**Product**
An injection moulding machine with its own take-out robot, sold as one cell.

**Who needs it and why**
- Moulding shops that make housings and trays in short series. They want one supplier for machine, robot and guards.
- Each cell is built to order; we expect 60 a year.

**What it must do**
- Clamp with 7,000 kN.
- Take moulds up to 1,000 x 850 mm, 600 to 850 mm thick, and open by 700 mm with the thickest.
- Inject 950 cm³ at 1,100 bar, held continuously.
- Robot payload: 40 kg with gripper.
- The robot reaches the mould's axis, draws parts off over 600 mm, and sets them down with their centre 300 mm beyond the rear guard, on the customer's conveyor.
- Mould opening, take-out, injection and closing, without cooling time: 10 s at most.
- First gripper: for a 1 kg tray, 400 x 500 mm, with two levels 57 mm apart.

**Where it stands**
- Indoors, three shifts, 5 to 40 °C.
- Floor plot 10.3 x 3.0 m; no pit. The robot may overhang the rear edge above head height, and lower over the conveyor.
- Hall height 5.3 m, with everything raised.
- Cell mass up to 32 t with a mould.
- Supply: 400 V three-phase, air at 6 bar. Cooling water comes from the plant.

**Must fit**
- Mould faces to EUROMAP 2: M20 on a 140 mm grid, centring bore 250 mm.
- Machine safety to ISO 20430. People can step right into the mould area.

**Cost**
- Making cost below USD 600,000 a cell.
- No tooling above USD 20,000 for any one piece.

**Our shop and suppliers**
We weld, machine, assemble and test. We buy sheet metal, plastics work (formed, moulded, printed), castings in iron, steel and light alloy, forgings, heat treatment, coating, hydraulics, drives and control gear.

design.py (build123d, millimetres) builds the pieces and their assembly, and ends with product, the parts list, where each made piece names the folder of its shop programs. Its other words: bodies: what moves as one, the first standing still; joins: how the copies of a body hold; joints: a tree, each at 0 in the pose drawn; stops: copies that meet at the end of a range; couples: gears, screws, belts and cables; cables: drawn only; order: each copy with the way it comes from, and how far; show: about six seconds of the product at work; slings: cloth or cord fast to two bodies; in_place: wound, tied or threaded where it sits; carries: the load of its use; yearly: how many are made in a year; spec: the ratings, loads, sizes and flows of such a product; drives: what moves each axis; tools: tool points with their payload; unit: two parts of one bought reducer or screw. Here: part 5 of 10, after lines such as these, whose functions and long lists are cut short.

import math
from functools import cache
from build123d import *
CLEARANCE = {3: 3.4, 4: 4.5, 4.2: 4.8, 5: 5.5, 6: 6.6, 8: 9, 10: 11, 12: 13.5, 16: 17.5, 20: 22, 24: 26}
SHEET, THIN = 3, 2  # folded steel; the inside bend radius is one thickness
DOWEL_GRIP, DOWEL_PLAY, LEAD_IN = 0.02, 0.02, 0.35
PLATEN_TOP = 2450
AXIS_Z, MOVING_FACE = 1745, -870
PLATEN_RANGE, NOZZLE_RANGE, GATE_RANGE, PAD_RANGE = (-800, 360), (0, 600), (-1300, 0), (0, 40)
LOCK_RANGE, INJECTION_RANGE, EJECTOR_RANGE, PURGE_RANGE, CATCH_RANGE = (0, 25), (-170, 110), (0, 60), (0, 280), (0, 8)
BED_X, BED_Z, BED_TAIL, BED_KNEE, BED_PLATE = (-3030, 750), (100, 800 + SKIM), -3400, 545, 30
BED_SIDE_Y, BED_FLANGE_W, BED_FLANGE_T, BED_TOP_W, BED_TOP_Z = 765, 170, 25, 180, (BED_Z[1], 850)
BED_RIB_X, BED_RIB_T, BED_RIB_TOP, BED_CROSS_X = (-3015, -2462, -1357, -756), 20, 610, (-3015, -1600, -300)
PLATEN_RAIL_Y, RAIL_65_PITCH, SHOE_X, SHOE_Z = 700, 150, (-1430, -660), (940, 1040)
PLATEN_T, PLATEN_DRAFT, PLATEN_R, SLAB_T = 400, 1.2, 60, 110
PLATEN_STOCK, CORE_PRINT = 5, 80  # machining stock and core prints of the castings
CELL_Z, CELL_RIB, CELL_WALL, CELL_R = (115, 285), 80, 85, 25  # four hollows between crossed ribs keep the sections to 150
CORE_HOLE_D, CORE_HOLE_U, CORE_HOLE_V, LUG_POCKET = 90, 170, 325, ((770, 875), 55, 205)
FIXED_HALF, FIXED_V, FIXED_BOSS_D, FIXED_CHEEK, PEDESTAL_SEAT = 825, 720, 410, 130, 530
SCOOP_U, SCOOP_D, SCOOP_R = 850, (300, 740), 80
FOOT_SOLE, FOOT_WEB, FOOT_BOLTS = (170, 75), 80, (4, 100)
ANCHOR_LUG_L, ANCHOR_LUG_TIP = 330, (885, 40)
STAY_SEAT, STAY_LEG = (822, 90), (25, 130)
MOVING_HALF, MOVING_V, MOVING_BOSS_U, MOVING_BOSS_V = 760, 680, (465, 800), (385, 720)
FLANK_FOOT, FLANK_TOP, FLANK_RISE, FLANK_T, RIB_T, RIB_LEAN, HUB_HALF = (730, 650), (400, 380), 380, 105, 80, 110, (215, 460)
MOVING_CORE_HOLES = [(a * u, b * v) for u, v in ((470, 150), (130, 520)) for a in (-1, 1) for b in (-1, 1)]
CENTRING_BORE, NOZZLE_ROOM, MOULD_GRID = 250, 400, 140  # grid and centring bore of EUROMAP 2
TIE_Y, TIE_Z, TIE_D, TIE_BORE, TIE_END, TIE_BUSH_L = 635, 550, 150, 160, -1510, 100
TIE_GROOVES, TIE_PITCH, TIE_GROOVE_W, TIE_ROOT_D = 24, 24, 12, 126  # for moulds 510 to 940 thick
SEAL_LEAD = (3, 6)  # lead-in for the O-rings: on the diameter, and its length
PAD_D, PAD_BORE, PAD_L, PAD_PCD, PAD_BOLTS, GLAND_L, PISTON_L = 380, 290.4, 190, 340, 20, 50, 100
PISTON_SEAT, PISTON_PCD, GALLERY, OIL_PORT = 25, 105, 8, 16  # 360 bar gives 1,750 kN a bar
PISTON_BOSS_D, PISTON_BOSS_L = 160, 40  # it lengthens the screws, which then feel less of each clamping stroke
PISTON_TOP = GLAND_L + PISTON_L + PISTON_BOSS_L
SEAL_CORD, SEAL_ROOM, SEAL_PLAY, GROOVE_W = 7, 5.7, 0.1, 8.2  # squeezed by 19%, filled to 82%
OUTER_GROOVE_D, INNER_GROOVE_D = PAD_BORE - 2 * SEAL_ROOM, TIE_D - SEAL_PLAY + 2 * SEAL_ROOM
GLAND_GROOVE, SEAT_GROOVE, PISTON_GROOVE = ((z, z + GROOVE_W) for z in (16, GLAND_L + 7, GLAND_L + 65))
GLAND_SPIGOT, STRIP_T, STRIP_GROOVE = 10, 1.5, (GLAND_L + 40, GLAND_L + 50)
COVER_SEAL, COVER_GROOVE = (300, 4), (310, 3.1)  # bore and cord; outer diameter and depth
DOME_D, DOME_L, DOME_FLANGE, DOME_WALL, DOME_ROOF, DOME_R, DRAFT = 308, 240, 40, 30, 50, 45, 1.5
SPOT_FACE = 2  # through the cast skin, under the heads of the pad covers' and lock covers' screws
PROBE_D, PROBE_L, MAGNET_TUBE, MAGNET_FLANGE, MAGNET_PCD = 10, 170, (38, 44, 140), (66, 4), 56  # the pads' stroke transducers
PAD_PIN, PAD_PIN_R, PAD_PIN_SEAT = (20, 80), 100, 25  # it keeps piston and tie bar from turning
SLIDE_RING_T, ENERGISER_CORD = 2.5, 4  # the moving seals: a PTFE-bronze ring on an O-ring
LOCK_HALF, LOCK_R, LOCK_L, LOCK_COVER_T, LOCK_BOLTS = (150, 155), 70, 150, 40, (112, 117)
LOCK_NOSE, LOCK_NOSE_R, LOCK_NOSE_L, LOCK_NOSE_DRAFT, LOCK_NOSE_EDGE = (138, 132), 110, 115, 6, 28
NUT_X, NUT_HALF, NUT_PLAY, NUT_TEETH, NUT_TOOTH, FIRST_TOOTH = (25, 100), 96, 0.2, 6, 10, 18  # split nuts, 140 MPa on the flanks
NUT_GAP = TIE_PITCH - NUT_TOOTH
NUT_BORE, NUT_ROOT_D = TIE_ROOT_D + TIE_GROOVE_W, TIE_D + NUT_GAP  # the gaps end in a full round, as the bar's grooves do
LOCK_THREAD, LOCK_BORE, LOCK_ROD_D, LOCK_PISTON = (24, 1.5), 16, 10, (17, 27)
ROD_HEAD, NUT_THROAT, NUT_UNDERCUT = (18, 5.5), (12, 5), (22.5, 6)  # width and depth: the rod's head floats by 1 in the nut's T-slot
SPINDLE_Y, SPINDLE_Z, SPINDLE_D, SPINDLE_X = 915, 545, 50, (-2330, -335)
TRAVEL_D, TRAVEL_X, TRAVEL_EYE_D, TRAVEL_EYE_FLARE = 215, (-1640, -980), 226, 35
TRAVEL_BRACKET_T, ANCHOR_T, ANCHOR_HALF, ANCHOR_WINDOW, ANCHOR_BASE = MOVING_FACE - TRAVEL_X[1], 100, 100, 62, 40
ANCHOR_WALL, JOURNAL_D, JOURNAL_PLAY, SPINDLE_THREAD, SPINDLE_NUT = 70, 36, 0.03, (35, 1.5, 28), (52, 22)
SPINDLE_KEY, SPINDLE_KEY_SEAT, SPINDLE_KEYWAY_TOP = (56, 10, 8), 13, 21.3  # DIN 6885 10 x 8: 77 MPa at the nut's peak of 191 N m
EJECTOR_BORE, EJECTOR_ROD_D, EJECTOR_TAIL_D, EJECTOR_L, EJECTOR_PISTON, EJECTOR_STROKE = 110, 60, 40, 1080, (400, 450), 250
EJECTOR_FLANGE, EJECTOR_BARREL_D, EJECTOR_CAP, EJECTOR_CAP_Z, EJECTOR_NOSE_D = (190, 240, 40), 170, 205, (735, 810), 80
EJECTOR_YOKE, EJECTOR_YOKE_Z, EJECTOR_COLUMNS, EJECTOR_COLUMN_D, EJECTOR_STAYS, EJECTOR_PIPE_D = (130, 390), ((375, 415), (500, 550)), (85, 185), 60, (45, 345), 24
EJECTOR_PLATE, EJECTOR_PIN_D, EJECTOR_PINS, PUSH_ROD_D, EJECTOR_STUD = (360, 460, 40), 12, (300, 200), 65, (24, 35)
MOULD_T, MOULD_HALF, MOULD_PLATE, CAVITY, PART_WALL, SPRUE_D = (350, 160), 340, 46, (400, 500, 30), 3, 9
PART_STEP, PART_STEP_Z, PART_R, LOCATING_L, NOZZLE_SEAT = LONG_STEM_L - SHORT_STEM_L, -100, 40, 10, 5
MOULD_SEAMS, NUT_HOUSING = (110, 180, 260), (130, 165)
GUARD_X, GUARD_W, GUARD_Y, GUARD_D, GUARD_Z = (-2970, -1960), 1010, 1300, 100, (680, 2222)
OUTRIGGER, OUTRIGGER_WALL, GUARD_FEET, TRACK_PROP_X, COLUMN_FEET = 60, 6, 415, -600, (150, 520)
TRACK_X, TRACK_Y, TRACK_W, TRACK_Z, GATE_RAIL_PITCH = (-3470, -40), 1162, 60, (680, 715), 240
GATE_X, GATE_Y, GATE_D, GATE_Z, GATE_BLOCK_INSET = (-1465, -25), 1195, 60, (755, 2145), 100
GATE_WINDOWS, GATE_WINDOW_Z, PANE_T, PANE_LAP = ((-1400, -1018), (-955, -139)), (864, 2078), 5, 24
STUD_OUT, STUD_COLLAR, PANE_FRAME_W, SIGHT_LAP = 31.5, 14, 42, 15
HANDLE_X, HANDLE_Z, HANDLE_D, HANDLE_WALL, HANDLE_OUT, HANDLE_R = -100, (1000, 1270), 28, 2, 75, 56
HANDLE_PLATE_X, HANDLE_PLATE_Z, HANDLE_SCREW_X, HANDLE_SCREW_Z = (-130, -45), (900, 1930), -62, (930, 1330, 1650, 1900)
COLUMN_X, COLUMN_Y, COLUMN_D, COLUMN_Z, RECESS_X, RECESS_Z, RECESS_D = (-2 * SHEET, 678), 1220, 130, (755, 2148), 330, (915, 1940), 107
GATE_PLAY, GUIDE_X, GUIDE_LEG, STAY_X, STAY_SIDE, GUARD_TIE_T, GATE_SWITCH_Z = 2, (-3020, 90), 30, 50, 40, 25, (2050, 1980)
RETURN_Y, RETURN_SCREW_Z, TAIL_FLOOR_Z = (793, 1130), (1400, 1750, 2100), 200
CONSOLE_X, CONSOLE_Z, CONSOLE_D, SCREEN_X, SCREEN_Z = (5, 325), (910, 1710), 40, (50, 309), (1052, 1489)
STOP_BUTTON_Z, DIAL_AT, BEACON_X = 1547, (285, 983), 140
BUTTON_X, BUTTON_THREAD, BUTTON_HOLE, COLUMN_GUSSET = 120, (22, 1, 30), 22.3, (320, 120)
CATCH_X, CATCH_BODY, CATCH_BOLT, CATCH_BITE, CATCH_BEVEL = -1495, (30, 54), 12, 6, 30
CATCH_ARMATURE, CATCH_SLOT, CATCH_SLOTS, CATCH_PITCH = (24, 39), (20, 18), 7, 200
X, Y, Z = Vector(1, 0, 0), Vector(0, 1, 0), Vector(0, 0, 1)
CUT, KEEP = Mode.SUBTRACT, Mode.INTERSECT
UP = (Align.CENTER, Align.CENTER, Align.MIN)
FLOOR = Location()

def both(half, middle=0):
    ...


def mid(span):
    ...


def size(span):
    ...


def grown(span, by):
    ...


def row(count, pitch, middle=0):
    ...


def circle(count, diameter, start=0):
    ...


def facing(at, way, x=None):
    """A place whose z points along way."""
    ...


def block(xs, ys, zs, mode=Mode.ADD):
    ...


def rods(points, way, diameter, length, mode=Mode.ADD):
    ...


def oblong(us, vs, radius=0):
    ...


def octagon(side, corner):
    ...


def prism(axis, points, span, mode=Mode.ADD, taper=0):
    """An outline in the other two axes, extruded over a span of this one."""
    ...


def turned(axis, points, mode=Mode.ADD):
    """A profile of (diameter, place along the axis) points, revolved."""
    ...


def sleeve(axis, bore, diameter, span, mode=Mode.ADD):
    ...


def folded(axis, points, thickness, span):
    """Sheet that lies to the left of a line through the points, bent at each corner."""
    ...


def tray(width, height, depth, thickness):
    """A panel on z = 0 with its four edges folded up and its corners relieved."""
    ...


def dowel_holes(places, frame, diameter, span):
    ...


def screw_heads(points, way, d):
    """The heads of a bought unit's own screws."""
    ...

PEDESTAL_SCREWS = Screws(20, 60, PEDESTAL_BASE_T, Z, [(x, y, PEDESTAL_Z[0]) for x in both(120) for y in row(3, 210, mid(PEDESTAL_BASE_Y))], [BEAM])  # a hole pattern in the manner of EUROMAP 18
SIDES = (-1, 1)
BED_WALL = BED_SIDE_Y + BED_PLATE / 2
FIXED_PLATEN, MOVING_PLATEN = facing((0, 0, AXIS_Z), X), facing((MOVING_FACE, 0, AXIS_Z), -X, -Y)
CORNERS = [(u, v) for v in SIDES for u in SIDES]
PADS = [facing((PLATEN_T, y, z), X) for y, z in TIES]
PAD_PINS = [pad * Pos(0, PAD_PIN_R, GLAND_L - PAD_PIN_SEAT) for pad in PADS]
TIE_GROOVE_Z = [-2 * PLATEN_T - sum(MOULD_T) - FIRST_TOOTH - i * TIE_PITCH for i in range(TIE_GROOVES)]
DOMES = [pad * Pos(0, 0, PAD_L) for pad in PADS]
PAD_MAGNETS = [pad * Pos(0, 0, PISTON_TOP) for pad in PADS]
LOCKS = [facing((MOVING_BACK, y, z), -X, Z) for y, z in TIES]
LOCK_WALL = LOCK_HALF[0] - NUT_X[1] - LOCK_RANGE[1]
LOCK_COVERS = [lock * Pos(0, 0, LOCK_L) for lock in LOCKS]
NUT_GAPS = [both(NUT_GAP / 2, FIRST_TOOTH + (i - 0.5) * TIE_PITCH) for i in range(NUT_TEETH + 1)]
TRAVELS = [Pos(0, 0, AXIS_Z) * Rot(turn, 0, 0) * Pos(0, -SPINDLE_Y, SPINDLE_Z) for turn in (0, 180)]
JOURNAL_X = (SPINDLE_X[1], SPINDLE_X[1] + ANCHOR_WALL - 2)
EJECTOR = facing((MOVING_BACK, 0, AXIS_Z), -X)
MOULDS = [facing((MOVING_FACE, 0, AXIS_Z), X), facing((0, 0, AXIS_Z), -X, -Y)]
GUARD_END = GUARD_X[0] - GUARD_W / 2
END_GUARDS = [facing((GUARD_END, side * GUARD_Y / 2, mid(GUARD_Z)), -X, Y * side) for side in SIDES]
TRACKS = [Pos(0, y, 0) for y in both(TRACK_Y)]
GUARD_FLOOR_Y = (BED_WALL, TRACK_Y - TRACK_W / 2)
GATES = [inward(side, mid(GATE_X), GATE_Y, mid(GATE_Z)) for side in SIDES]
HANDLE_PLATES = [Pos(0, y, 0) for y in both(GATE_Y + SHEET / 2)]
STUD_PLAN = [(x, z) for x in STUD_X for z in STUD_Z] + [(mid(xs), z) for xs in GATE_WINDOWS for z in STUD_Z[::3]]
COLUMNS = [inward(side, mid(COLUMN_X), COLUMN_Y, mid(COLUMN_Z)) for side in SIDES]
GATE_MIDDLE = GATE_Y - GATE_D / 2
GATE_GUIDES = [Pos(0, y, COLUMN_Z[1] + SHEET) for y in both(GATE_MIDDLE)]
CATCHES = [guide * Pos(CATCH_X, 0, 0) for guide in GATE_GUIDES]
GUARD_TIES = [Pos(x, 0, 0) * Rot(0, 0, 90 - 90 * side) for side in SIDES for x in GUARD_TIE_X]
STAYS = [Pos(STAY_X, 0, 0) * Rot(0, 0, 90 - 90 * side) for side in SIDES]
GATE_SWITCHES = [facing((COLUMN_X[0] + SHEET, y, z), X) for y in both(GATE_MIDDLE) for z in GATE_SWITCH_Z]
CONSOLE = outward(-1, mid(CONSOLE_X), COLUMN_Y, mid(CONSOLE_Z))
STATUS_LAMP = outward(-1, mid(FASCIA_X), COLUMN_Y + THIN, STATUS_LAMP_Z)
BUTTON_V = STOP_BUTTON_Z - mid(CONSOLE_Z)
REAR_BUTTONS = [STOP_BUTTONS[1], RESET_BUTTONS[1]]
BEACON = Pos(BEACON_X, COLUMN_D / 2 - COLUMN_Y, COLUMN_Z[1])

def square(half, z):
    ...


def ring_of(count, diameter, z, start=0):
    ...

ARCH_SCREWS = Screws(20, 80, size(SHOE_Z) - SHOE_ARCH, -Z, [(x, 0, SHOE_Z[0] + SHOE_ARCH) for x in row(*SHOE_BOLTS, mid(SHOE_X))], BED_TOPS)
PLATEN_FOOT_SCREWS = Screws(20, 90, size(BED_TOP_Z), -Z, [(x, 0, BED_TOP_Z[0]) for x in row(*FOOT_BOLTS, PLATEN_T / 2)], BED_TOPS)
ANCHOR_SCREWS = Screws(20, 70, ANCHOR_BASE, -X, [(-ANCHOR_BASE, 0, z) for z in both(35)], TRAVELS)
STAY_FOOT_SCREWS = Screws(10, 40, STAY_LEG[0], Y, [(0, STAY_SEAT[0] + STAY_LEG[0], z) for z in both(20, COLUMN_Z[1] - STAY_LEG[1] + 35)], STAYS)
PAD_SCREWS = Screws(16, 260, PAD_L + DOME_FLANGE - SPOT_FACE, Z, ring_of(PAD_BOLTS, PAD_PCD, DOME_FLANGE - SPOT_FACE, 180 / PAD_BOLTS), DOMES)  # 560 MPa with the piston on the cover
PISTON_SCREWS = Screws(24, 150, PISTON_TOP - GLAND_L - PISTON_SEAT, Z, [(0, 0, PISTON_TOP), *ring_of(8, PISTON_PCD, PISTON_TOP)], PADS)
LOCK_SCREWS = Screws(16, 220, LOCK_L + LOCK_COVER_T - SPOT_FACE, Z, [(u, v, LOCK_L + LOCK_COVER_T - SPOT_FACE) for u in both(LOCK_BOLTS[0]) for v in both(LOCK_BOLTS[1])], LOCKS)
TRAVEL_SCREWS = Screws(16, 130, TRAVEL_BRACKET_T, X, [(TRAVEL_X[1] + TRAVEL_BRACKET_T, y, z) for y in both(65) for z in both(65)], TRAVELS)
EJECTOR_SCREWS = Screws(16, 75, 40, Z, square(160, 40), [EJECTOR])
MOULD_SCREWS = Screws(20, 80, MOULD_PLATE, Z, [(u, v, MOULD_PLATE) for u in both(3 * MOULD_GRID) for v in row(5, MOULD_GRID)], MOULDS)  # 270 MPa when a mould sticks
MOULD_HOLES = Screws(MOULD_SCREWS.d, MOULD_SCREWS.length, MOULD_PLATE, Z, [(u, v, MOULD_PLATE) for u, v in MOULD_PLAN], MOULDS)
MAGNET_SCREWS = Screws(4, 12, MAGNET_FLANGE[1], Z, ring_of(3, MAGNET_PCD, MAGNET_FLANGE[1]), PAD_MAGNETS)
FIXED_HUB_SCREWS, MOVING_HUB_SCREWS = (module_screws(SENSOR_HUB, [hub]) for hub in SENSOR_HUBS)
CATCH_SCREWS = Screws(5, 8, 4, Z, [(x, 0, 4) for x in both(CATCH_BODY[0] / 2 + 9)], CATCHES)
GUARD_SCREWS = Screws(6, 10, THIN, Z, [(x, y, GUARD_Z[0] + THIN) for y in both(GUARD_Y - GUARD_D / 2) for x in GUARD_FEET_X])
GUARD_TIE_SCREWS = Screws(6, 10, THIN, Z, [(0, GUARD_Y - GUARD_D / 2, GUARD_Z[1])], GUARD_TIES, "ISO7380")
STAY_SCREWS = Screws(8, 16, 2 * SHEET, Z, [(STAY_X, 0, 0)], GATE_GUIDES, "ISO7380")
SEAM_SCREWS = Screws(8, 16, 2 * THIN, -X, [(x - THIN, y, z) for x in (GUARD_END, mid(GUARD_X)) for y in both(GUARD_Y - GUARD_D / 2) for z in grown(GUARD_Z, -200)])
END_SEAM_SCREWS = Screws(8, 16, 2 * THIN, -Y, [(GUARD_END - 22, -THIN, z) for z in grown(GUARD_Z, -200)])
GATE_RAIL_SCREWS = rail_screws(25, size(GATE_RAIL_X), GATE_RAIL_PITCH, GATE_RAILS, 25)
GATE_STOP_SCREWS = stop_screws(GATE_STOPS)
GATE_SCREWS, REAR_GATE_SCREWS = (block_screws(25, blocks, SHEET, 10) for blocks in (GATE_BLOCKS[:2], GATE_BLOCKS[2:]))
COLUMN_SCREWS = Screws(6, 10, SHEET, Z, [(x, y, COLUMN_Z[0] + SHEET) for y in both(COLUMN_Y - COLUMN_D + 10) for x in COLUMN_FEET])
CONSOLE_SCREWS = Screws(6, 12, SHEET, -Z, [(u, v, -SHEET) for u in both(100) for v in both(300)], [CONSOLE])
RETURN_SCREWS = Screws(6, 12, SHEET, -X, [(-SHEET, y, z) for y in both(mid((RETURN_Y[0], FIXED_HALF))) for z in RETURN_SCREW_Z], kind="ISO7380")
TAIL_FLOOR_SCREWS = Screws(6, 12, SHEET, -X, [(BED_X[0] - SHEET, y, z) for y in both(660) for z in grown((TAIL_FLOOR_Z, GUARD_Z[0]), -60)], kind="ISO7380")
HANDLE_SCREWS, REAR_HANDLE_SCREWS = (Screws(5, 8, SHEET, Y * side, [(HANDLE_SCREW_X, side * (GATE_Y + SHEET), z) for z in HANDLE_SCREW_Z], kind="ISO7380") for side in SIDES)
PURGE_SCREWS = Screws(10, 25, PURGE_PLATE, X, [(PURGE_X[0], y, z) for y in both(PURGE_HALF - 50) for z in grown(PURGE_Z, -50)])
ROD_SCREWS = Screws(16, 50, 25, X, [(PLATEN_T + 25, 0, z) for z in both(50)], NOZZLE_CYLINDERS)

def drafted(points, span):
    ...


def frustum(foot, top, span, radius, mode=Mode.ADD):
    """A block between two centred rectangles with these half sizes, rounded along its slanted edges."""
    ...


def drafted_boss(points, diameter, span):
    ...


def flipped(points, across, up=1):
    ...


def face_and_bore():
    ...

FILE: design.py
def platen_cells(half_u, half_v):
    """The hollows of a platen, before its back is shaped."""
    with BuildSketch(Plane.XY.offset(CELL_Z[0]), mode=Mode.PRIVATE) as plan:
        Rectangle(2 * (half_u - CELL_WALL), 2 * (half_v - CELL_WALL))
        for side in SIDES:
            Rectangle(4 * TIE_Y, CELL_RIB, rotation=side * math.degrees(math.atan2(TIE_Z, TIE_Y)), mode=CUT)
        Circle(CENTRING_BORE / 2 + CELL_WALL, mode=CUT)
        with Locations(*[(u * TIE_Y, v * TIE_Z) for u, v in CORNERS]):
            Circle(TIE_BORE / 2 + CELL_WALL, mode=CUT)
        fillet(plan.vertices(), CELL_R)
    extrude(plan.sketch, amount=size(CELL_Z), taper=DRAFT)


def lug_pocket(side):
    return flipped(oblong(LUG_POCKET[0], both(LUG_POCKET[1], SPINDLE_Z), CELL_R), -side, side)


def scoops(wall=0):
    floor, rim = SCOOP_D
    with BuildPart(mode=Mode.PRIVATE) as scoop:
        turned("Z", [(0, SLAB_T - wall), (floor + wall, SLAB_T - wall, SCOOP_R + wall), (rim + 2.5 * wall, PLATEN_T + PLATEN_STOCK), (0, PLATEN_T + PLATEN_STOCK)])
    add([Pos(side * SCOOP_U, 0, 0) * scoop.part for side in SIDES], mode=CUT)


@cache
def make_fixed_form():
    """The outside of the fixed platen, with stock on its mould face and back."""
    depth, sole, (sole_w, sole_t) = (-PLATEN_STOCK, PLATEN_T + PLATEN_STOCK), BED_TOP_Z[1] - AXIS_Z - 15, FOOT_SOLE
    lug = TIE_Y + TIE_BORE
    half_foot = [(sole_w / 2, sole, 15), (sole_w / 2, sole + sole_t, 15), (FOOT_WEB / 2, sole + sole_t + 15, 15), (FOOT_WEB / 2, -TIE_Z - TIE_BORE / 2, 15)]
    with BuildPart() as form:
        drafted(oblong(both(FIXED_HALF), both(TIE_Z), PLATEN_R), depth)
        drafted(oblong(both(TIE_Y), both(FIXED_V), PLATEN_R), depth)
        drafted_boss([(u * TIE_Y, v * TIE_Z) for u, v in CORNERS], FIXED_BOSS_D, depth)
        for side in SIDES:
            drafted([(side * PLATEN_RAIL_Y + way * u, v, r) for way in (1, -1) for u, v, r in half_foot[::way]], depth)
            for up in SIDES:
                drafted(flipped(oblong((TIE_Y, TIE_Y + FIXED_BOSS_D / 2 + 5), both(FIXED_CHEEK, TIE_Z), PLATEN_R), side, up), depth)
            with Locations((-side * lug, side * SPINDLE_Z)):  # lug for the spindle's anchor
                frustum((SPINDLE_Y + ANCHOR_T / 2 + 8 - lug, ANCHOR_HALF + 8), (ANCHOR_LUG_TIP[0] - lug, ANCHOR_LUG_TIP[1]), (-PLATEN_STOCK, ANCHOR_LUG_L), 30)
        scoops()
    return form.part


@cache
def make_fixed_hollows():
    with BuildPart() as hollows:
        platen_cells(FIXED_HALF, FIXED_V - 15)
        scoops(CELL_WALL - 15)
        for u, v in CORNERS:
            rods([(u * CORE_HOLE_U, v * TIE_Z, mid(CELL_Z))], Y * v, CORE_HOLE_D, FIXED_BOSS_D / 2)
            rods([(u * TIE_Y, v * CORE_HOLE_V, CELL_Z[0] + CORE_HOLE_D / 2 + 5)], X * u, CORE_HOLE_D, FIXED_BOSS_D / 2)
        for side in SIDES:
            prism("Z", lug_pocket(side), (-PLATEN_STOCK, LUG_POCKET[2]), taper=2)
    return hollows.part


def make_fixed_platen():
    (seat, seat_l), stay_top = STAY_SEAT, COLUMN_Z[1] - AXIS_Z
    with BuildPart() as platen:
        add(make_fixed_form())
        add(make_fixed_hollows(), mode=CUT)
        face_and_bore()
        block(both(PEDESTAL_SEAT), (PLATEN_TOP - AXIS_Z, FIXED_HALF), (0, PLATEN_T), CUT)
        block(both(FIXED_HALF), (-AXIS_Z, BED_TOP_Z[1] - AXIS_Z), (0, PLATEN_T), CUT)
        for side in SIDES:
            block((side * seat, side * SPINDLE_Y), (stay_top - STAY_LEG[1] - 10, stay_top), (0, seat_l), CUT)
        for screws in (MOULD_HOLES, RETURN_SCREWS, PAD_SCREWS, PURGE_SCREWS, ROD_SCREWS, FIXED_HUB_SCREWS, PEDESTAL_SCREWS, PLATEN_FOOT_SCREWS, ANCHOR_SCREWS, STAY_FOOT_SCREWS):
            screws.tap(FIXED_PLATEN)
    return platen.part


@cache
def make_moving_form():
    """The outside of the moving platen: a slab, four corner bosses, and flanks that slant up to the ejector's seat."""
    back, eye = PLATEN_T + PLATEN_STOCK, (-PLATEN_STOCK, TRAVEL_BRACKET_T + PLATEN_STOCK)
    with BuildPart() as form:
        drafted(oblong(both(MOVING_HALF), both(MOVING_V), PLATEN_R), (-PLATEN_STOCK, SLAB_T))
        frustum(FLANK_FOOT, FLANK_TOP, (SLAB_T, FLANK_RISE), PLATEN_R)
        drafted(oblong(both(HUB_HALF[0]), both(HUB_HALF[1]), PLATEN_R), (SLAB_T, back))
        frustum((MOVING_HALF - 10, RIB_T / 2 + 15), (MOVING_HALF - RIB_LEAN, RIB_T / 2), (SLAB_T, FLANK_RISE), 20)
        frustum((RIB_T / 2 + 15, MOVING_V - 10), (RIB_T / 2, MOVING_V - RIB_LEAN), (SLAB_T, FLANK_RISE), 20)
        for u, v in CORNERS:
            drafted(flipped(oblong(MOVING_BOSS_U, MOVING_BOSS_V, LOCK_R), u, v), (-PLATEN_STOCK, back))
            drafted(flipped([(RIB_T - 10, 0), (TIE_Y, TIE_Z - RIB_T + 20), (TIE_Y - RIB_T + 10, TIE_Z), (0, RIB_T - 20)], u, v), (SLAB_T, back))
        for side in SIDES:  # eyes for the travel drives
            neck = TRAVEL_EYE_D / 2 - 8
            drafted_boss([(side * SPINDLE_Y, side * SPINDLE_Z)], TRAVEL_EYE_D, eye)
            drafted(flipped([(SPINDLE_Y, SPINDLE_Z - neck), (SPINDLE_Y, SPINDLE_Z + neck), (MOVING_HALF - 30, SPINDLE_Z + neck + TRAVEL_EYE_FLARE),
                             (MOVING_HALF - 30, SPINDLE_Z - neck - TRAVEL_EYE_FLARE)], side, side), (-PLATEN_STOCK, TRAVEL_BRACKET_T - 5))
            with Locations((side * SPINDLE_Y, side * SPINDLE_Z, -PLATEN_STOCK)):
                Cone(NUT_HOUSING[0] / 2 + 2, NUT_HOUSING[0] / 2 + 6, TRAVEL_BRACKET_T + 2 * PLATEN_STOCK, align=UP, mode=CUT)
    return form.part


@cache
def make_moving_hollows():
    with BuildPart() as hollows:
        platen_cells(MOVING_HALF + 10, MOVING_V + 10)
        frustum(FLANK_FOOT, FLANK_TOP, (SLAB_T - FLANK_T, FLANK_RISE - FLANK_T), PLATEN_R, KEEP)
        drafted_boss(MOVING_CORE_HOLES, CORE_HOLE_D, (CELL_Z[0] + 5, PLATEN_T + CORE_PRINT))
    return hollows.part

def make_moving_platen():
    with BuildPart() as platen:
        add(make_moving_form())
        add(make_moving_hollows(), mode=CUT)
        face_and_bore()
        block(both(SPINDLE_Y), (-AXIS_Z, SHOE_Z[1] - AXIS_Z), (0, PLATEN_T), CUT)
        rods([(side * SPINDLE_Y, side * SPINDLE_Z, TRAVEL_BRACKET_T) for side in SIDES], Z, TRAVEL_EYE_D - 2, PLATEN_STOCK, CUT)
        for screws in (MOULD_HOLES, LOCK_SCREWS, EJECTOR_SCREWS, MOVING_HUB_SCREWS, ARCH_SCREWS):
            screws.tap(MOVING_PLATEN)
        TRAVEL_SCREWS.clear(MOVING_PLATEN)
    return platen.part


TIE_SPAN = (TIE_END - PLATEN_T, GLAND_L + PISTON_SEAT)


@cache
def make_tie_bar():
    diameter, (tip, end), (less, lead) = TIE_D - SEAL_PLAY, TIE_SPAN, SEAL_LEAD
    with BuildPart() as bar:
        turned("Z", [(0, tip), (diameter - less, tip), (diameter, tip + lead), (diameter, end - lead), (diameter - less, end), (0, end)])
        with BuildSketch(Plane.XZ) as grooves:
            with Locations(*[(TIE_D / 2, z) for z in TIE_GROOVE_Z]):
                SlotOverall(TIE_D - TIE_ROOT_D, TIE_GROOVE_W)
        revolve(grooves.sketch, Axis.Z, mode=CUT)
        PISTON_SCREWS.tap(PADS[0])
    return bar.part


def make_piston_blank():
    diameter, seat, end = PAD_BORE - SEAL_PLAY, GLAND_L + PISTON_SEAT, GLAND_L + PISTON_L
    with BuildPart() as piston:
        turned("Z", [(0, seat), (TIE_D, seat), (TIE_D, GLAND_L + 2), (TIE_D + 4, GLAND_L), (diameter - 4, GLAND_L), (diameter, GLAND_L + 2), (diameter, end - 2), (diameter - 4, end),
                     (PISTON_BOSS_D + 8, end), (PISTON_BOSS_D, end + 4), (PISTON_BOSS_D, PISTON_TOP - 2), (PISTON_BOSS_D - 4, PISTON_TOP), (0, PISTON_TOP)])
        sleeve("Z", OUTER_GROOVE_D, PAD_D, PISTON_GROOVE, CUT)
        sleeve("Z", PAD_BORE - 2 * STRIP_T, PAD_D, STRIP_GROOVE, CUT)
        sleeve("Z", TIE_D - 10, INNER_GROOVE_D, SEAT_GROOVE, CUT)
    return piston.part


@cache
def make_piston():
    with BuildPart() as piston:
        add(make_piston_blank())
        PISTON_SCREWS.clear(PADS[0])
        MAGNET_SCREWS.tap(PADS[0])
        dowel_holes(PAD_PINS[:1], PADS[0], PAD_PIN[0] + 0.2, (PAD_PIN_SEAT, PAD_PIN[1] + 8))
    return piston.part


@cache
def make_guide_strip():
    with BuildPart() as strip:
        sleeve("Z", PAD_BORE - 2 * STRIP_T, PAD_BORE, grown(STRIP_GROOVE, -0.15))
    return strip.part


def make_gland_blank():
    diameter, spigot = PAD_BORE + 0.09, TIE_BORE - 0.08  # the oil presses it on to the platen
    with BuildPart() as gland:
        turned("Z", [(TIE_D, 2 - GLAND_SPIGOT), (TIE_D + 4, -GLAND_SPIGOT), (spigot - 2, -GLAND_SPIGOT), (spigot, 1 - GLAND_SPIGOT), (spigot, 0),
                     (diameter, 0), (diameter, GLAND_L - GALLERY), (diameter - 8 * GALLERY, GLAND_L), (TIE_D + 4, GLAND_L), (TIE_D, GLAND_L - 2)])
        sleeve("Z", OUTER_GROOVE_D, PAD_D, GLAND_GROOVE, CUT)
        sleeve("Z", TIE_D - 10, INNER_GROOVE_D, GLAND_GROOVE, CUT)
    return gland.part


@cache
def make_pad_gland():
    with BuildPart() as gland:
        add(make_gland_blank())
        dowel_holes(PAD_PINS[:1], PADS[0], PAD_PIN[0] - 2 * DOWEL_GRIP, (-8, PAD_PIN_SEAT))
    return gland.part


@cache
def make_slide_seal(face_d, groove_d):
    """A slide ring that runs on face_d, with the O-ring that presses it."""
    way, half = math.copysign(1, groove_d - face_d), GROOVE_W / 2 - 0.15
    with BuildPart() as seal:
        turned("Z", [(face_d + way * 2 * depth, z) for depth, z in ((0, 1 - half), (0.5, -half), (SLIDE_RING_T, -half), (SLIDE_RING_T, half), (0.5, half), (0, half - 1))])
        Torus((groove_d - way * (ENERGISER_CORD - 0.8)) / 2, ENERGISER_CORD / 2)
    return seal.part


@cache
def make_seal(bore, cord=SEAL_CORD):
    with BuildPart() as seal:
        Torus((bore + cord) / 2, cord / 2)
    return seal.part


@cache
def make_oil_elbow():
    with BuildPart() as elbow:
        turned("Z", [(0, -20), (OIL_PORT, -20), (OIL_PORT, 3), (22, 3), (22, 32, 4), (0, 32)])
        rods([(0, 0, 20)], X, 16, 30)
        rods([(0, 0, -20)], Z, 8, 44, CUT)
        rods([(0, 0, 20)], X, 8, 30, CUT)
    return elbow.part


@cache
def make_pad_cylinder():
    more, lead = SEAL_LEAD
    with BuildPart() as cylinder:
        turned("Z", [(PAD_BORE, lead), (PAD_BORE + more, 0), (PAD_D, 0), (PAD_D, PAD_L), (PAD_BORE + more, PAD_L), (PAD_BORE, PAD_L - lead)])
        PAD_SCREWS.clear(PADS[0])
        rods([(0, -PAD_D / 2, GLAND_L)], Y, OIL_PORT, PAD_D / 4, CUT)
    return cylinder.part


def dome_profile():
    lean, roof, bore = 2 * math.tan(math.radians(DRAFT)), DOME_L - DOME_ROOF, DOME_D - 2 * DOME_WALL
    return [(bore, 0), (PAD_D, 0), (PAD_D - lean * DOME_FLANGE, DOME_FLANGE), (DOME_D, DOME_FLANGE, 3), (DOME_D - lean * (DOME_L - DOME_FLANGE), DOME_L, DOME_R), (0, DOME_L),
            (0, roof), (bore - 3 * lean * roof, roof, DOME_R - DOME_WALL)]  # the wall thickens toward the riser


@cache
def make_pad_cover():
    with BuildPart() as cover:
        turned("Z", dome_profile())
        sleeve("Z", COVER_SEAL[0], COVER_GROOVE[0], (0, COVER_GROOVE[1]), CUT)
        PAD_SCREWS.clear(DOMES[0], SPOT_FACE)
        rods([(0, -PAD_D / 2, DOME_FLANGE / 2)], Y, OIL_PORT, PAD_D / 4, CUT)
        rods([(0, 0, DOME_L)], -Z, 20, DOME_ROOF, CUT)
    return cover.part


@cache
def make_pad_sensor():
    with BuildPart() as sensor:
        turned("Z", [(0, -PROBE_L), (PROBE_D, -PROBE_L, 2), (PROBE_D, -20), (20, -20), (20, 0), (200, 0), (200, 10, 4), (130, 10), (130, 25), (0, 25)])
        screw_heads(ring_of(12, 165, 10, 15), Z, 10)
        prism("X", [(-30, 25), (30, 25), (30, 50), (55, 50), (55, 165), (10, 165), (-70, 130), (-55, 50), (-30, 50)], both(40))
    return sensor.part


@cache
def make_pad_magnet():
    (bore, diameter, length), (flange, thick), eye = MAGNET_TUBE, MAGNET_FLANGE, PROBE_D + 3.5
    with BuildPart() as magnet:  # it stands over the piston's middle screw, and its ring runs along the probe
        turned("Z", [(bore, 0), (flange, 0), (flange, thick), (diameter, thick), (diameter, length), (eye + 4, length), (eye, length - 2), (eye, length - 10), (bore, length - 10)])
        MAGNET_SCREWS.clear(PAD_MAGNETS[0])
    return magnet.part


def make_lock_blank(stock=0):
    span = (-stock, LOCK_L + stock)
    with BuildPart() as blank:
        prism("Z", oblong(both(LOCK_HALF[0]), both(LOCK_HALF[1]), LOCK_R), span)
        prism("Z", oblong(both(LOCK_HALF[0] - LOCK_WALL), both(NUT_HALF + 1), 5), span, CUT)
    return blank.part


@cache
def make_lock():
    with BuildPart() as lock:
        add(make_lock_blank())
        LOCK_SCREWS.clear(LOCKS[0])
        rods([(-LOCK_HALF[0], 0, LOCK_L / 2)], X, LOCK_THREAD[0], 2 * LOCK_HALF[0], CUT)
    return lock.part


def make_lock_cover_casting(stock=0):
    low, base, tip = -stock, LOCK_COVER_T, LOCK_COVER_T + LOCK_NOSE_L
    with BuildPart() as casting:
        prism("Z", oblong(both(LOCK_HALF[0]), both(LOCK_HALF[1]), LOCK_R), (low, base), taper=DRAFT)
        prism("Z", oblong(both(LOCK_NOSE[0]), both(LOCK_NOSE[1]), LOCK_NOSE_R), (base, tip), taper=LOCK_NOSE_DRAFT)
        fillet(casting.edges().group_by(Axis.Z)[-1], LOCK_NOSE_EDGE)
        turned("Z", [(0, low), (TIE_BORE, low), (TIE_BORE + 2 * (tip - low) * math.tan(math.radians(DRAFT)), tip), (0, tip)], CUT)
    return casting.part


@cache
def make_lock_cover():
    with BuildPart() as cover:
        add(make_lock_cover_casting())
        LOCK_SCREWS.clear(LOCK_COVERS[0], SPOT_FACE)
    return cover.part


def make_half_nut_blank(bore, play):
    (near, far), half = NUT_X, NUT_HALF
    with BuildPart() as blank:
        prism("Z", [(near, -half), (far, -half, 8), (far, half, 8), (near, half)], (play, LOCK_L - play))
        rods([(0, 0, play)], Z, bore, LOCK_L - 2 * play, CUT)
    return blank.part


@cache
def make_half_nut():
    with BuildPart() as nut:
        add(make_half_nut_blank(NUT_BORE, NUT_PLAY))
        with BuildSketch(Plane.XZ) as gaps:
            with Locations(*[(NUT_BORE / 2, mid(gap)) for gap in NUT_GAPS]):
                SlotOverall(NUT_ROOT_D - NUT_BORE, NUT_GAP)
            with Locations((NUT_BORE / 2, mid(NUT_GAPS[0]))):  # the first gap runs out to the end face
                Rectangle(NUT_ROOT_D - NUT_BORE, NUT_GAP, align=(Align.CENTER, Align.MAX))
        revolve(gaps.sketch, Axis.Z, mode=CUT)
        for (width, depth), x in ((NUT_THROAT, NUT_X[1]), (NUT_UNDERCUT, NUT_X[1] - NUT_THROAT[1])):  # the T-slot opens away from the platen
            rods([(x, 0, LOCK_L / 2)], -X, width, depth, CUT)
            block((x - depth, x), both(width / 2), (LOCK_L / 2, LOCK_L), CUT)
    return nut.part


@cache
def make_lock_cylinder():
    body, neck, (front, back) = LOCK_THREAD[0], LOCK_ROD_D + 0.1, (LOCK_PISTON[0] - LOCK_RANGE[1], LOCK_PISTON[1])
    with BuildPart() as cylinder:
        prism("Z", circle(6, 41.6, 30), (0, back + 10))
        rods([(0, 0, 0)], -Z, body, LOCK_WALL - 1)
        turned("Z", [(0, -LOCK_WALL), (neck, -LOCK_WALL), (neck, front), (LOCK_BORE, front), (LOCK_BORE, back), (0, back)], CUT)
    return cylinder.part


@cache
def make_lock_rod():
    piston, (front, back), (head, thick), tip = LOCK_BORE - 0.1, LOCK_PISTON, ROD_HEAD, -LOCK_WALL - NUT_THROAT[1] - NUT_UNDERCUT[1]
    with BuildPart() as rod:
        turned("Z", [(0, tip), (head, tip, 1), (head, tip + thick, 1), (LOCK_ROD_D, tip + thick), (LOCK_ROD_D, front), (piston, front), (piston, back), (0, back)])
    return rod.part


@cache
def make_travel_drive():
    (rear, front), bore = TRAVEL_X, SPINDLE_D + 0.2
    with BuildPart() as drive:
        turned("X", [(bore, rear), (TRAVEL_D, rear, 15), (TRAVEL_D, rear + 380), (TRAVEL_D + 10, rear + 380), (TRAVEL_D + 10, rear + 520), (TRAVEL_D - 20, rear + 520),
                     (TRAVEL_D - 20, front - 60), (TRAVEL_D, front - 60), (TRAVEL_D, front), (bore, front)])
        sleeve("X", bore, NUT_HOUSING[0], (front, front + TRAVEL_BRACKET_T + NUT_HOUSING[1]))
        prism("Y", oblong((rear - 10, rear + 270), (95, 210), 12), both(65))  # terminal box
        rods([(rear - 10, 0, 150)], -X, 60, 25)  # plug
        prism("Y", oblong((front - 130, front - 50), both(45), 10), (-TRAVEL_D / 2 - 15, -TRAVEL_D / 4))  # lubrication block
        for diameter, mode in ((44, Mode.ADD), (24, CUT)):  # lifting eye
            rods([(rear + 100, -5, 228)], Y, diameter, 10, mode)
        TRAVEL_SCREWS.tap(TRAVELS[0], 30)
    return drive.part


@cache
def make_spindle_key():
    length, width, height = SPINDLE_KEY
    with BuildPart() as key:
        with BuildSketch(Plane(facing((mid(JOURNAL_X), SPINDLE_KEY_SEAT, 0), Y))):
            SlotOverall(length, width)
        extrude(amount=height)
    return key.part


@cache
def make_spindle():
    (tail, shoulder), journal, step, (d, _, length) = SPINDLE_X, JOURNAL_D - JOURNAL_PLAY, JOURNAL_X[1], SPINDLE_THREAD
    with BuildPart() as spindle:  # the key takes the torque; the nut draws the shoulder on to the anchor
        turned("X", [(0, tail), (SPINDLE_D, tail), (SPINDLE_D, shoulder), (journal, shoulder), (journal, step - 1), (d, step), (d, step + length - 1), (d - 2, step + length), (0, step + length)])
        add(make_spindle_key(), mode=CUT)
    return spindle.part


@cache
def make_lock_nut(d, diameter, height):
    with BuildPart() as nut:
        sleeve("Z", d, diameter, (0, height))
        with PolarLocations(diameter / 2, 4):
            Box(5, 5, height, align=UP, mode=CUT)  # for a hook spanner
    return nut.part


@cache
def make_anchor():
    nose, wall = SPINDLE_X[1], SPINDLE_X[1] + ANCHOR_WALL
    with BuildPart() as anchor:  # an open stirrup
        prism("Y", [(nose, -ANCHOR_HALF, 35), (0, -ANCHOR_HALF), (0, ANCHOR_HALF), (nose, ANCHOR_HALF, 35)], both(ANCHOR_T / 2))
        prism("Y", oblong((wall, -ANCHOR_BASE), both(ANCHOR_WINDOW), 10), both(ANCHOR_T / 2), CUT)
        rods([(nose, 0, 0)], X, JOURNAL_D, ANCHOR_WALL, CUT)
        block((nose, wall), (0, SPINDLE_KEYWAY_TOP), both(SPINDLE_KEY[1] / 2), CUT)
        ANCHOR_SCREWS.clear(TRAVELS[0])
    return anchor.part


def make_ejector():
    neck, tail, front, back = EJECTOR_ROD_D + 0.1, EJECTOR_TAIL_D + 0.1, EJECTOR_PISTON[0] - EJECTOR_STROKE, EJECTOR_PISTON[1]
    (width, height, flange), (half, reach), (near, far), pipe = EJECTOR_FLANGE, EJECTOR_YOKE, EJECTOR_YOKE_Z, EJECTOR_PIPE_D
    columns, stays = ([(u * a, v * b) for u, v in CORNERS] for a, b in (EJECTOR_COLUMNS, EJECTOR_STAYS))
    end, pipe_u = [(half, height, 30), (half - 45, reach, 30), (45 - half, reach, 30), (-half, height, 30)], EJECTOR_CAP / 2 + pipe / 2 + 2
    with BuildPart() as ejector:
        prism("Z", oblong(both(width), both(height), 25), (0, flange))
        turned("Z", [(0, 0), (EJECTOR_BARREL_D, 0), (EJECTOR_BARREL_D, EJECTOR_CAP_Z[1]), (EJECTOR_NOSE_D, EJECTOR_CAP_Z[1]), (EJECTOR_NOSE_D, EJECTOR_L, 10), (0, EJECTOR_L)])
        prism("Z", oblong(both(EJECTOR_CAP / 2), both(EJECTOR_CAP / 2), 35), EJECTOR_CAP_Z)
        rods(square(EJECTOR_CAP / 2 - 28, far[1]), Z, 20, EJECTOR_CAP_Z[0] - far[1])  # the cylinder's tie rods
        screw_heads(square(EJECTOR_CAP / 2 - 28, EJECTOR_CAP_Z[1]), Z, 20)
        for span in EJECTOR_YOKE_Z:  # the frame: two yokes on four columns
            prism("Z", end + flipped(end, -1, -1), span)
        rods([(u, v, 0) for u, v in columns], Z, EJECTOR_COLUMN_D, far[1])
        rods([(u, v, near[0]) for u, v in columns], -Z, EJECTOR_COLUMN_D + 22, 90)
        rods([(u, v, near[1]) for u, v in stays], Z, 40, far[0] - near[1])
        screw_heads([(u, v, far[1]) for u, v in columns + stays], Z, 24)
        block(both(half), (80, 225), (60, 200))  # valve block
        for side in SIDES:  # solenoids, and oil pipes with their unions
            rods([(side * half, 130, z) for z in both(32, 130)], X * side, 44, 10)
            rods([(side * pipe_u, 0, front)], Z, pipe, mid(EJECTOR_CAP_Z) - front)
            rods([(side * pipe_u, 0, front + pipe)], Y, pipe - 4, 90)
            for z in (front + pipe, mid(EJECTOR_CAP_Z)):
                block((0, side * (pipe_u + pipe)), both(pipe), both(pipe + 4, z))
        turned("Z", [(0, 0), (neck, 0), (neck, front), (EJECTOR_BORE, front), (EJECTOR_BORE, back), (tail, back), (tail, EJECTOR_L), (0, EJECTOR_L)], CUT)
        EJECTOR_SCREWS.clear(EJECTOR)
    return ejector.part


def make_ejector_rod():
    (front, back), piston, end = EJECTOR_PISTON, EJECTOR_BORE - 0.1, EJECTOR_L - 10
    with BuildPart() as rod:  # a key in its tail screws it on to the mould's stud
        turned("Z", [(0, -PLATEN_T), (EJECTOR_ROD_D, -PLATEN_T), (EJECTOR_ROD_D, front), (piston, front), (piston, back), (EJECTOR_TAIL_D, back), (EJECTOR_TAIL_D, end), (0, end)])
        rods([(0, 0, -PLATEN_T)], Z, EJECTOR_STUD[0], EJECTOR_STUD[1] + 15, CUT)
        prism("Z", circle(6, 22), (end - 20, end), CUT)
    return rod.part


def ejector_set(play=0, stroke=0):
    """The mould's ejector plate with its push rod, and six pins that end flush with the core and the cavity."""
    (width, height, thick), rise = EJECTOR_PLATE, CAVITY[2] - PART_WALL
    prism("Z", oblong(both(width / 2 + 10 * play), both(height / 2 + 10 * play), 10), (MOULD_PLATE, MOULD_PLATE + thick + stroke))
    rods([(0, 0, 0)], Z, PUSH_ROD_D + play, MOULD_PLATE)
    for v in row(3, EJECTOR_PINS[1]):
        tip = MOULD_T[0] + rise - PART_STEP * (v > PART_STEP_Z)
        rods([(u, v, MOULD_PLATE) for u in row(2, EJECTOR_PINS[0])], Z, EJECTOR_PIN_D + play, tip - MOULD_PLATE)


def make_ejector_plate():
    with BuildPart() as plate:
        ejector_set()
        rods([(0, 0, 0)], -Z, *EJECTOR_STUD)
    return plate.part


def make_mould_half(half):
    """It makes a stepped tray: the moving half has the core of the lower step, the fixed half that of the upper."""
    face, (width, height, depth) = MOULD_T[half], CAVITY
    steps = [((-height / 2, PART_STEP_Z), depth), ((PART_STEP_Z - PART_WALL, height / 2), PART_STEP - depth + PART_WALL)]
    (core, rise), (cavity, sink) = steps[half], steps[1 - half]
    lean = sink * math.tan(math.radians(DRAFT))
    with BuildPart() as mould:
        prism("Z", octagon(2 * MOULD_HALF, 15), (MOULD_PLATE, face))
        for z in MOULD_SEAMS:
            block(both(MOULD_HALF), both(MOULD_HALF), both(1.5, z), CUT)
        prism("Z", octagon(2 * MOULD_HALF - 4, 15), (MOULD_PLATE, face))
        block(both(3 * MOULD_GRID + 35), both(MOULD_HALF), (0, MOULD_PLATE))
        sleeve("Z", 120, CENTRING_BORE - 0.1, (-LOCATING_L, 0))
        prism("Z", oblong(both(width / 2 - lean), grown(cavity, -lean), PART_R), (face - sink, face), CUT, -DRAFT)
        prism("Z", oblong(both(width / 2 - PART_WALL), grown(core, -PART_WALL), PART_R - PART_WALL), (face, face + rise - PART_WALL), taper=DRAFT)
        if half:  # sprue and nozzle seat
            turned("Z", [(0, 0), (25 + 1.5 * NOZZLE_SEAT, 0), (25, NOZZLE_SEAT), (SPRUE_D, NOZZLE_SEAT), (SPRUE_D + 4, face + rise), (0, face + rise)], CUT)
        else:
            with BuildPart(mode=CUT):
                ejector_set(0.1, EJECTOR_RANGE[1])
        MOULD_SCREWS.clear(MOULDS[half])
    return mould.part


# ---------------------------------------------------------------- guards, gates and columns

def opening(frame, xs, zs, depth, radius=0):
    """A window, placed in the machine's x and z, through an upright panel."""
    a, b = ((frame.inverse() * Pos(x, 0, z)).position for x, z in zip(xs, zs))
    prism("Z", oblong(sorted((a.X, b.X)), sorted((a.Y, b.Y)), radius), (0, depth), CUT)


def cutouts(frame, places, cut, wall):
    with Locations(*[frame.inverse() * place for place in places]):
        Box(*cut, 2 * wall, mode=CUT)


@cache
def make_outrigger(reach, screw_y):
    with BuildPart() as outrigger:
        prism("Z", oblong(both(OUTRIGGER / 2), both(OUTRIGGER / 2), 2 * OUTRIGGER_WALL), (0, reach - BED_WALL))
        prism("Z", oblong(both(OUTRIGGER / 2 - OUTRIGGER_WALL), both(OUTRIGGER / 2 - OUTRIGGER_WALL), OUTRIGGER_WALL), (0, reach - BED_WALL), CUT)
        rods([(0, OUTRIGGER / 2, screw_y - BED_WALL)], -Y, GUARD_SCREWS.d, OUTRIGGER_WALL, CUT)
    return outrigger.part


@cache
def make_column_gusset():
    reach, drop = COLUMN_GUSSET
    with BuildPart() as gusset:
        prism("X", [(0, 0), (0, reach), (-drop / 2, reach, 20), (-drop, 0)], both(BED_RIB_T / 2))
    return gusset.part


@cache
def make_guard():
    with BuildPart() as guard:
        tray(GUARD_W, size(GUARD_Z), GUARD_D, THIN)
        rods([(x, -size(GUARD_Z) / 2, GUARD_D / 2) for x in row(3, GUARD_FEET)], Y, CLEARANCE[GUARD_SCREWS.d], size(GUARD_Z), CUT)
        rods([(-GUARD_W / 2, z - mid(GUARD_Z), GUARD_D / 2) for z in grown(GUARD_Z, -200)], X, CLEARANCE[8], GUARD_W, CUT)
    return guard.part


@cache
def make_end_guard():
    with BuildPart() as guard:
        tray(GUARD_Y, size(GUARD_Z), 40, THIN)
        for screws in (SEAM_SCREWS, END_SEAM_SCREWS):
            screws.clear(END_GUARDS[0])
    return guard.part


@cache
def make_track():
    with BuildPart() as track:
        block(TRACK_X, both(TRACK_W / 2), TRACK_Z)
        for screws in (GATE_RAIL_SCREWS, GATE_STOP_SCREWS):
            screws.tap(TRACKS[0], size(TRACK_Z))
    return track.part


def make_guard_floor():
    return make_flat(-GUARD_END, size(GUARD_FLOOR_Y), SHEET)


def make_tail_floor():
    top = GUARD_Z[0] + SHEET
    with BuildPart() as floor:
        folded("Y", [(BED_X[0], TAIL_FLOOR_Z), (BED_X[0], top), (GUARD_END, top)], SHEET, both(BED_WALL - BED_PLATE - 2))
        TAIL_FLOOR_SCREWS.clear(FLOOR)
    return floor.part


def make_return_panel(side):
    with BuildPart() as panel:  # it shuts the way between column and platen
        block((-SHEET, 0), [side * y for y in RETURN_Y], (GUARD_Z[0] + SHEET, COLUMN_Z[1]))
        prism("X", oblong((0, SPINDLE_Y + ANCHOR_T / 2 + 3), both(108, AXIS_Z - SPINDLE_Z), 3), (-SHEET, 0), CUT)
        RETURN_SCREWS.clear(FLOOR)
    return panel.part


@cache
def make_gate_guide():
    half = GATE_D / 2 + GATE_PLAY + SHEET
    with BuildPart() as guide:  # it holds the gate's top, and ties the guards to the column
        folded("X", [(half, -GUIDE_LEG), (half, 0), (-half, 0), (-half, -GUIDE_LEG)], SHEET, (GUIDE_X[0], COLUMN_X[0] - 5))
        block((COLUMN_X[0] - 5, GUIDE_X[1]), both(half - 2 * SHEET - 2), (-SHEET, 0))
        STAY_SCREWS.clear(GATE_GUIDES[0])
        cutouts(GATE_GUIDES[0], CATCHES[:1], (CATCH_BOLT + 2, CATCH_BOLT + 2), SHEET)
        CATCH_SCREWS.tap(GATE_GUIDES[0], SHEET)
    return guide.part

@cache
def make_gate_catch():
    (side, height), (low, high), half = CATCH_BODY, CATCH_ARMATURE, CATCH_BOLT / 2 + 0.05
    with BuildPart() as catch:
        prism("Z", oblong(both(side / 2), both(side / 2), 3), (0, height))
        prism("Z", oblong(both(side / 2 + 17), both(side / 2), 3), (0, CATCH_SCREWS.grip))
        block(both(half), both(half), (0, low), CUT)
        rods([(0, 0, low)], Z, side - 9.9, high + CATCH_RANGE[1] - low, CUT)
        CATCH_SCREWS.clear(CATCHES[0])
    return catch.part


@cache
def make_catch_bolt():
    (low, high), half, tip = CATCH_ARMATURE, CATCH_BOLT / 2, GATE_Z[1] - CATCH_BITE - CATCHES[0].position.Z
    with BuildPart() as bolt:  # the opening gate lifts it by its bevel; its square back holds the gate open until the solenoid draws it
        prism("Y", [(-half, tip), (half, tip + CATCH_BOLT * math.tan(math.radians(CATCH_BEVEL))), (half, low), (-half, low)], both(half))
        rods([(0, 0, low)], Z, CATCH_BODY[0] - 10, high - low)
    return bolt.part


@cache
def make_guard_tie():
    with BuildPart() as tie:
        block(both(GUARD_TIE_T / 2), (GATE_Y - GATE_D + 5, GUARD_Y - 30), (COLUMN_Z[1] + SHEET, GUARD_Z[1] - THIN))
        GUARD_TIE_SCREWS.tap(GUARD_TIES[0])
    return tie.part


@cache
def make_stay():
    seat, top, (thick, leg) = STAY_SEAT[0], COLUMN_Z[1] - SHEET, STAY_LEG
    with BuildPart() as stay:
        prism("X", [(seat, top - leg), (seat + thick, top - leg), (seat + thick, top - STAY_SIDE, 15), (GATE_Y, top - STAY_SIDE), (GATE_Y, top), (seat, top)], both(STAY_SIDE / 2))
        STAY_SCREWS.tap(STAYS[0])
        STAY_FOOT_SCREWS.clear(STAYS[0])
    return stay.part


@cache
def make_gate_switch():
    with BuildPart() as switch:
        rods([(0, 0, GATE_X[1] - COLUMN_X[0])], Z, 12, 50)
        prism("Z", circle(6, 19.6), (0, 4))
    return switch.part


@cache
def make_gate_tag():
    with BuildPart() as tag:
        Cylinder(10, 2, align=UP)
    return tag.part


def make_gate(side):
    with BuildPart() as gate:
        tray(size(GATE_X), size(GATE_Z), GATE_D, SHEET)
        for xs in GATE_WINDOWS:
            opening(GATES[side], xs, GATE_WINDOW_Z, SHEET, 5)
        cutouts(GATES[side], [Pos(CATCH_X - GATE_RANGE[0] - i * CATCH_PITCH, SIDES[side] * GATE_MIDDLE, GATE_Z[1]) for i in range(CATCH_SLOTS)], CATCH_SLOT, SHEET)
        (GATE_SCREWS, REAR_GATE_SCREWS)[side].clear(GATES[side])
        (HANDLE_SCREWS, REAR_HANDLE_SCREWS)[side].tap(GATES[side], SHEET)
    return gate.part


@cache
def make_flat(width, height, thickness, radius=3):
    with BuildPart() as flat:
        prism("Z", oblong(both(width / 2), both(height / 2), radius), (0, thickness))
    return flat.part


def make_pane(window):
    return make_flat(size(GATE_WINDOWS[window]) + 2 * PANE_LAP, size(GATE_WINDOW_Z) + 2 * PANE_LAP, PANE_T, 0)


@cache
def make_pane_frame():
    with BuildPart() as frame:  # the panes can grow by 2 mm under it, into their play and the rubber rims of the studs
        prism("Y", oblong(grown((GATE_WINDOWS[0][0], GATE_WINDOWS[1][1]), PANE_FRAME_W), grown(GATE_WINDOW_Z, PANE_FRAME_W), 5), both(SHEET / 2))
        for xs in GATE_WINDOWS:
            prism("Y", oblong(xs, GATE_WINDOW_Z, 5), both(SHEET / 2), CUT)
        rods([(x, -SHEET / 2, z) for x, z in STUD_PLAN], Y, CLEARANCE[6], SHEET, CUT)
    return frame.part


@cache
def make_pane_stud():
    with BuildPart() as weld_stud:
        turned("Z", [(0, 0), (STUD_COLLAR, 0), (STUD_COLLAR, PANE_T), (5, PANE_T), (5, PANE_T + 10), (0, PANE_T + 10)])
    return weld_stud.part


@cache
def make_handle_plate():
    with BuildPart() as plate:
        prism("Y", oblong(HANDLE_PLATE_X, HANDLE_PLATE_Z, 8), both(SHEET / 2))
        HANDLE_SCREWS.clear(HANDLE_PLATES[0])
    return plate.part


@cache
def make_handle():
    low, high = both(size(HANDLE_Z) / 2)
    with BuildPart() as handle:
        with BuildLine(Plane.YZ) as path:
            FilletPolyline((low, 0), (low, HANDLE_OUT), (high, HANDLE_OUT), (high, 0), radius=HANDLE_R)
        with BuildSketch(Plane((0, low, 0))):
            Circle(HANDLE_D / 2)
            Circle(HANDLE_D / 2 - HANDLE_WALL, mode=CUT)
        sweep(path=path.line)
    return handle.part


def column_holes(side):
    for screws in (COLUMN_SCREWS, STAY_SCREWS):
        screws.clear(COLUMNS[side])
    dowel_holes(GATE_SWITCHES, COLUMNS[side], 12.5, (-SHEET, 0))


def make_column():
    with BuildPart() as column:
        tray(size(COLUMN_X), size(COLUMN_Z), COLUMN_D, SHEET)
        opening(COLUMNS[0], (RECESS_X, COLUMN_X[1] + 10), RECESS_Z, COLUMN_D)
        column_holes(0)
        CONSOLE_SCREWS.clear(COLUMNS[0])
        dowel_holes([STATUS_LAMP], COLUMNS[0], 30, (-THIN - SHEET, 0))
        rods([(COLUMNS[0].inverse() * BEACON).position], -Y, CLEARANCE[12], SHEET, CUT)
        rods([(COLUMNS[0].inverse() * CONSOLE * Pos(u, v, 0)).position for u, v in ((0, 0), (0, BUTTON_V), (-BUTTON_X, BUTTON_V))], Z, 30, SHEET, CUT)
    return column.part


def make_rear_column():
    with BuildPart() as column:
        tray(size(COLUMN_X), size(COLUMN_Z), COLUMN_D, SHEET)
        column_holes(1)
        dowel_holes(REAR_BUTTONS, COLUMNS[1], BUTTON_HOLE, (-SHEET, 0))
    return column.part


def make_recess():
    with BuildPart() as recess:
        tray(2 * (COLUMN_X[1] - RECESS_X + SHEET), size(RECESS_Z) + 2 * SHEET, RECESS_D, SHEET)
        block((-2 * SHEET, size(COLUMN_X)), both(size(COLUMN_Z)), (0, RECESS_D), CUT)
    return recess.part


def screen_outline(grow=0):
    return oblong(grown([x - mid(CONSOLE_X) for x in SCREEN_X], grow), grown([z - mid(CONSOLE_Z) for z in SCREEN_Z], grow), 4)


def make_console():
    with BuildPart() as console:
        prism("Z", oblong(both(size(CONSOLE_X) / 2), both(size(CONSOLE_Z) / 2), 10), (0, CONSOLE_D))
        prism("Z", screen_outline(1.5), (CONSOLE_D - 3, CONSOLE_D), CUT)
        rods([(DIAL_AT[0] - mid(CONSOLE_X), DIAL_AT[1] - mid(CONSOLE_Z), CONSOLE_D)], Z, 56, 25)
        rods([(x, z - mid(CONSOLE_Z), CONSOLE_D) for x in both(15, -90) for z in both(15, DIAL_AT[1])], Z, 18, 4)
        rods([(BUTTON_X, BUTTON_V, CONSOLE_D)], Z, 22, 5)
        rods([(u, BUTTON_V, CONSOLE_D) for u in (0, -BUTTON_X)], -Z, BUTTON_THREAD[0], CONSOLE_D, CUT)
        CONSOLE_SCREWS.tap(CONSOLE, 14)
    return console.part
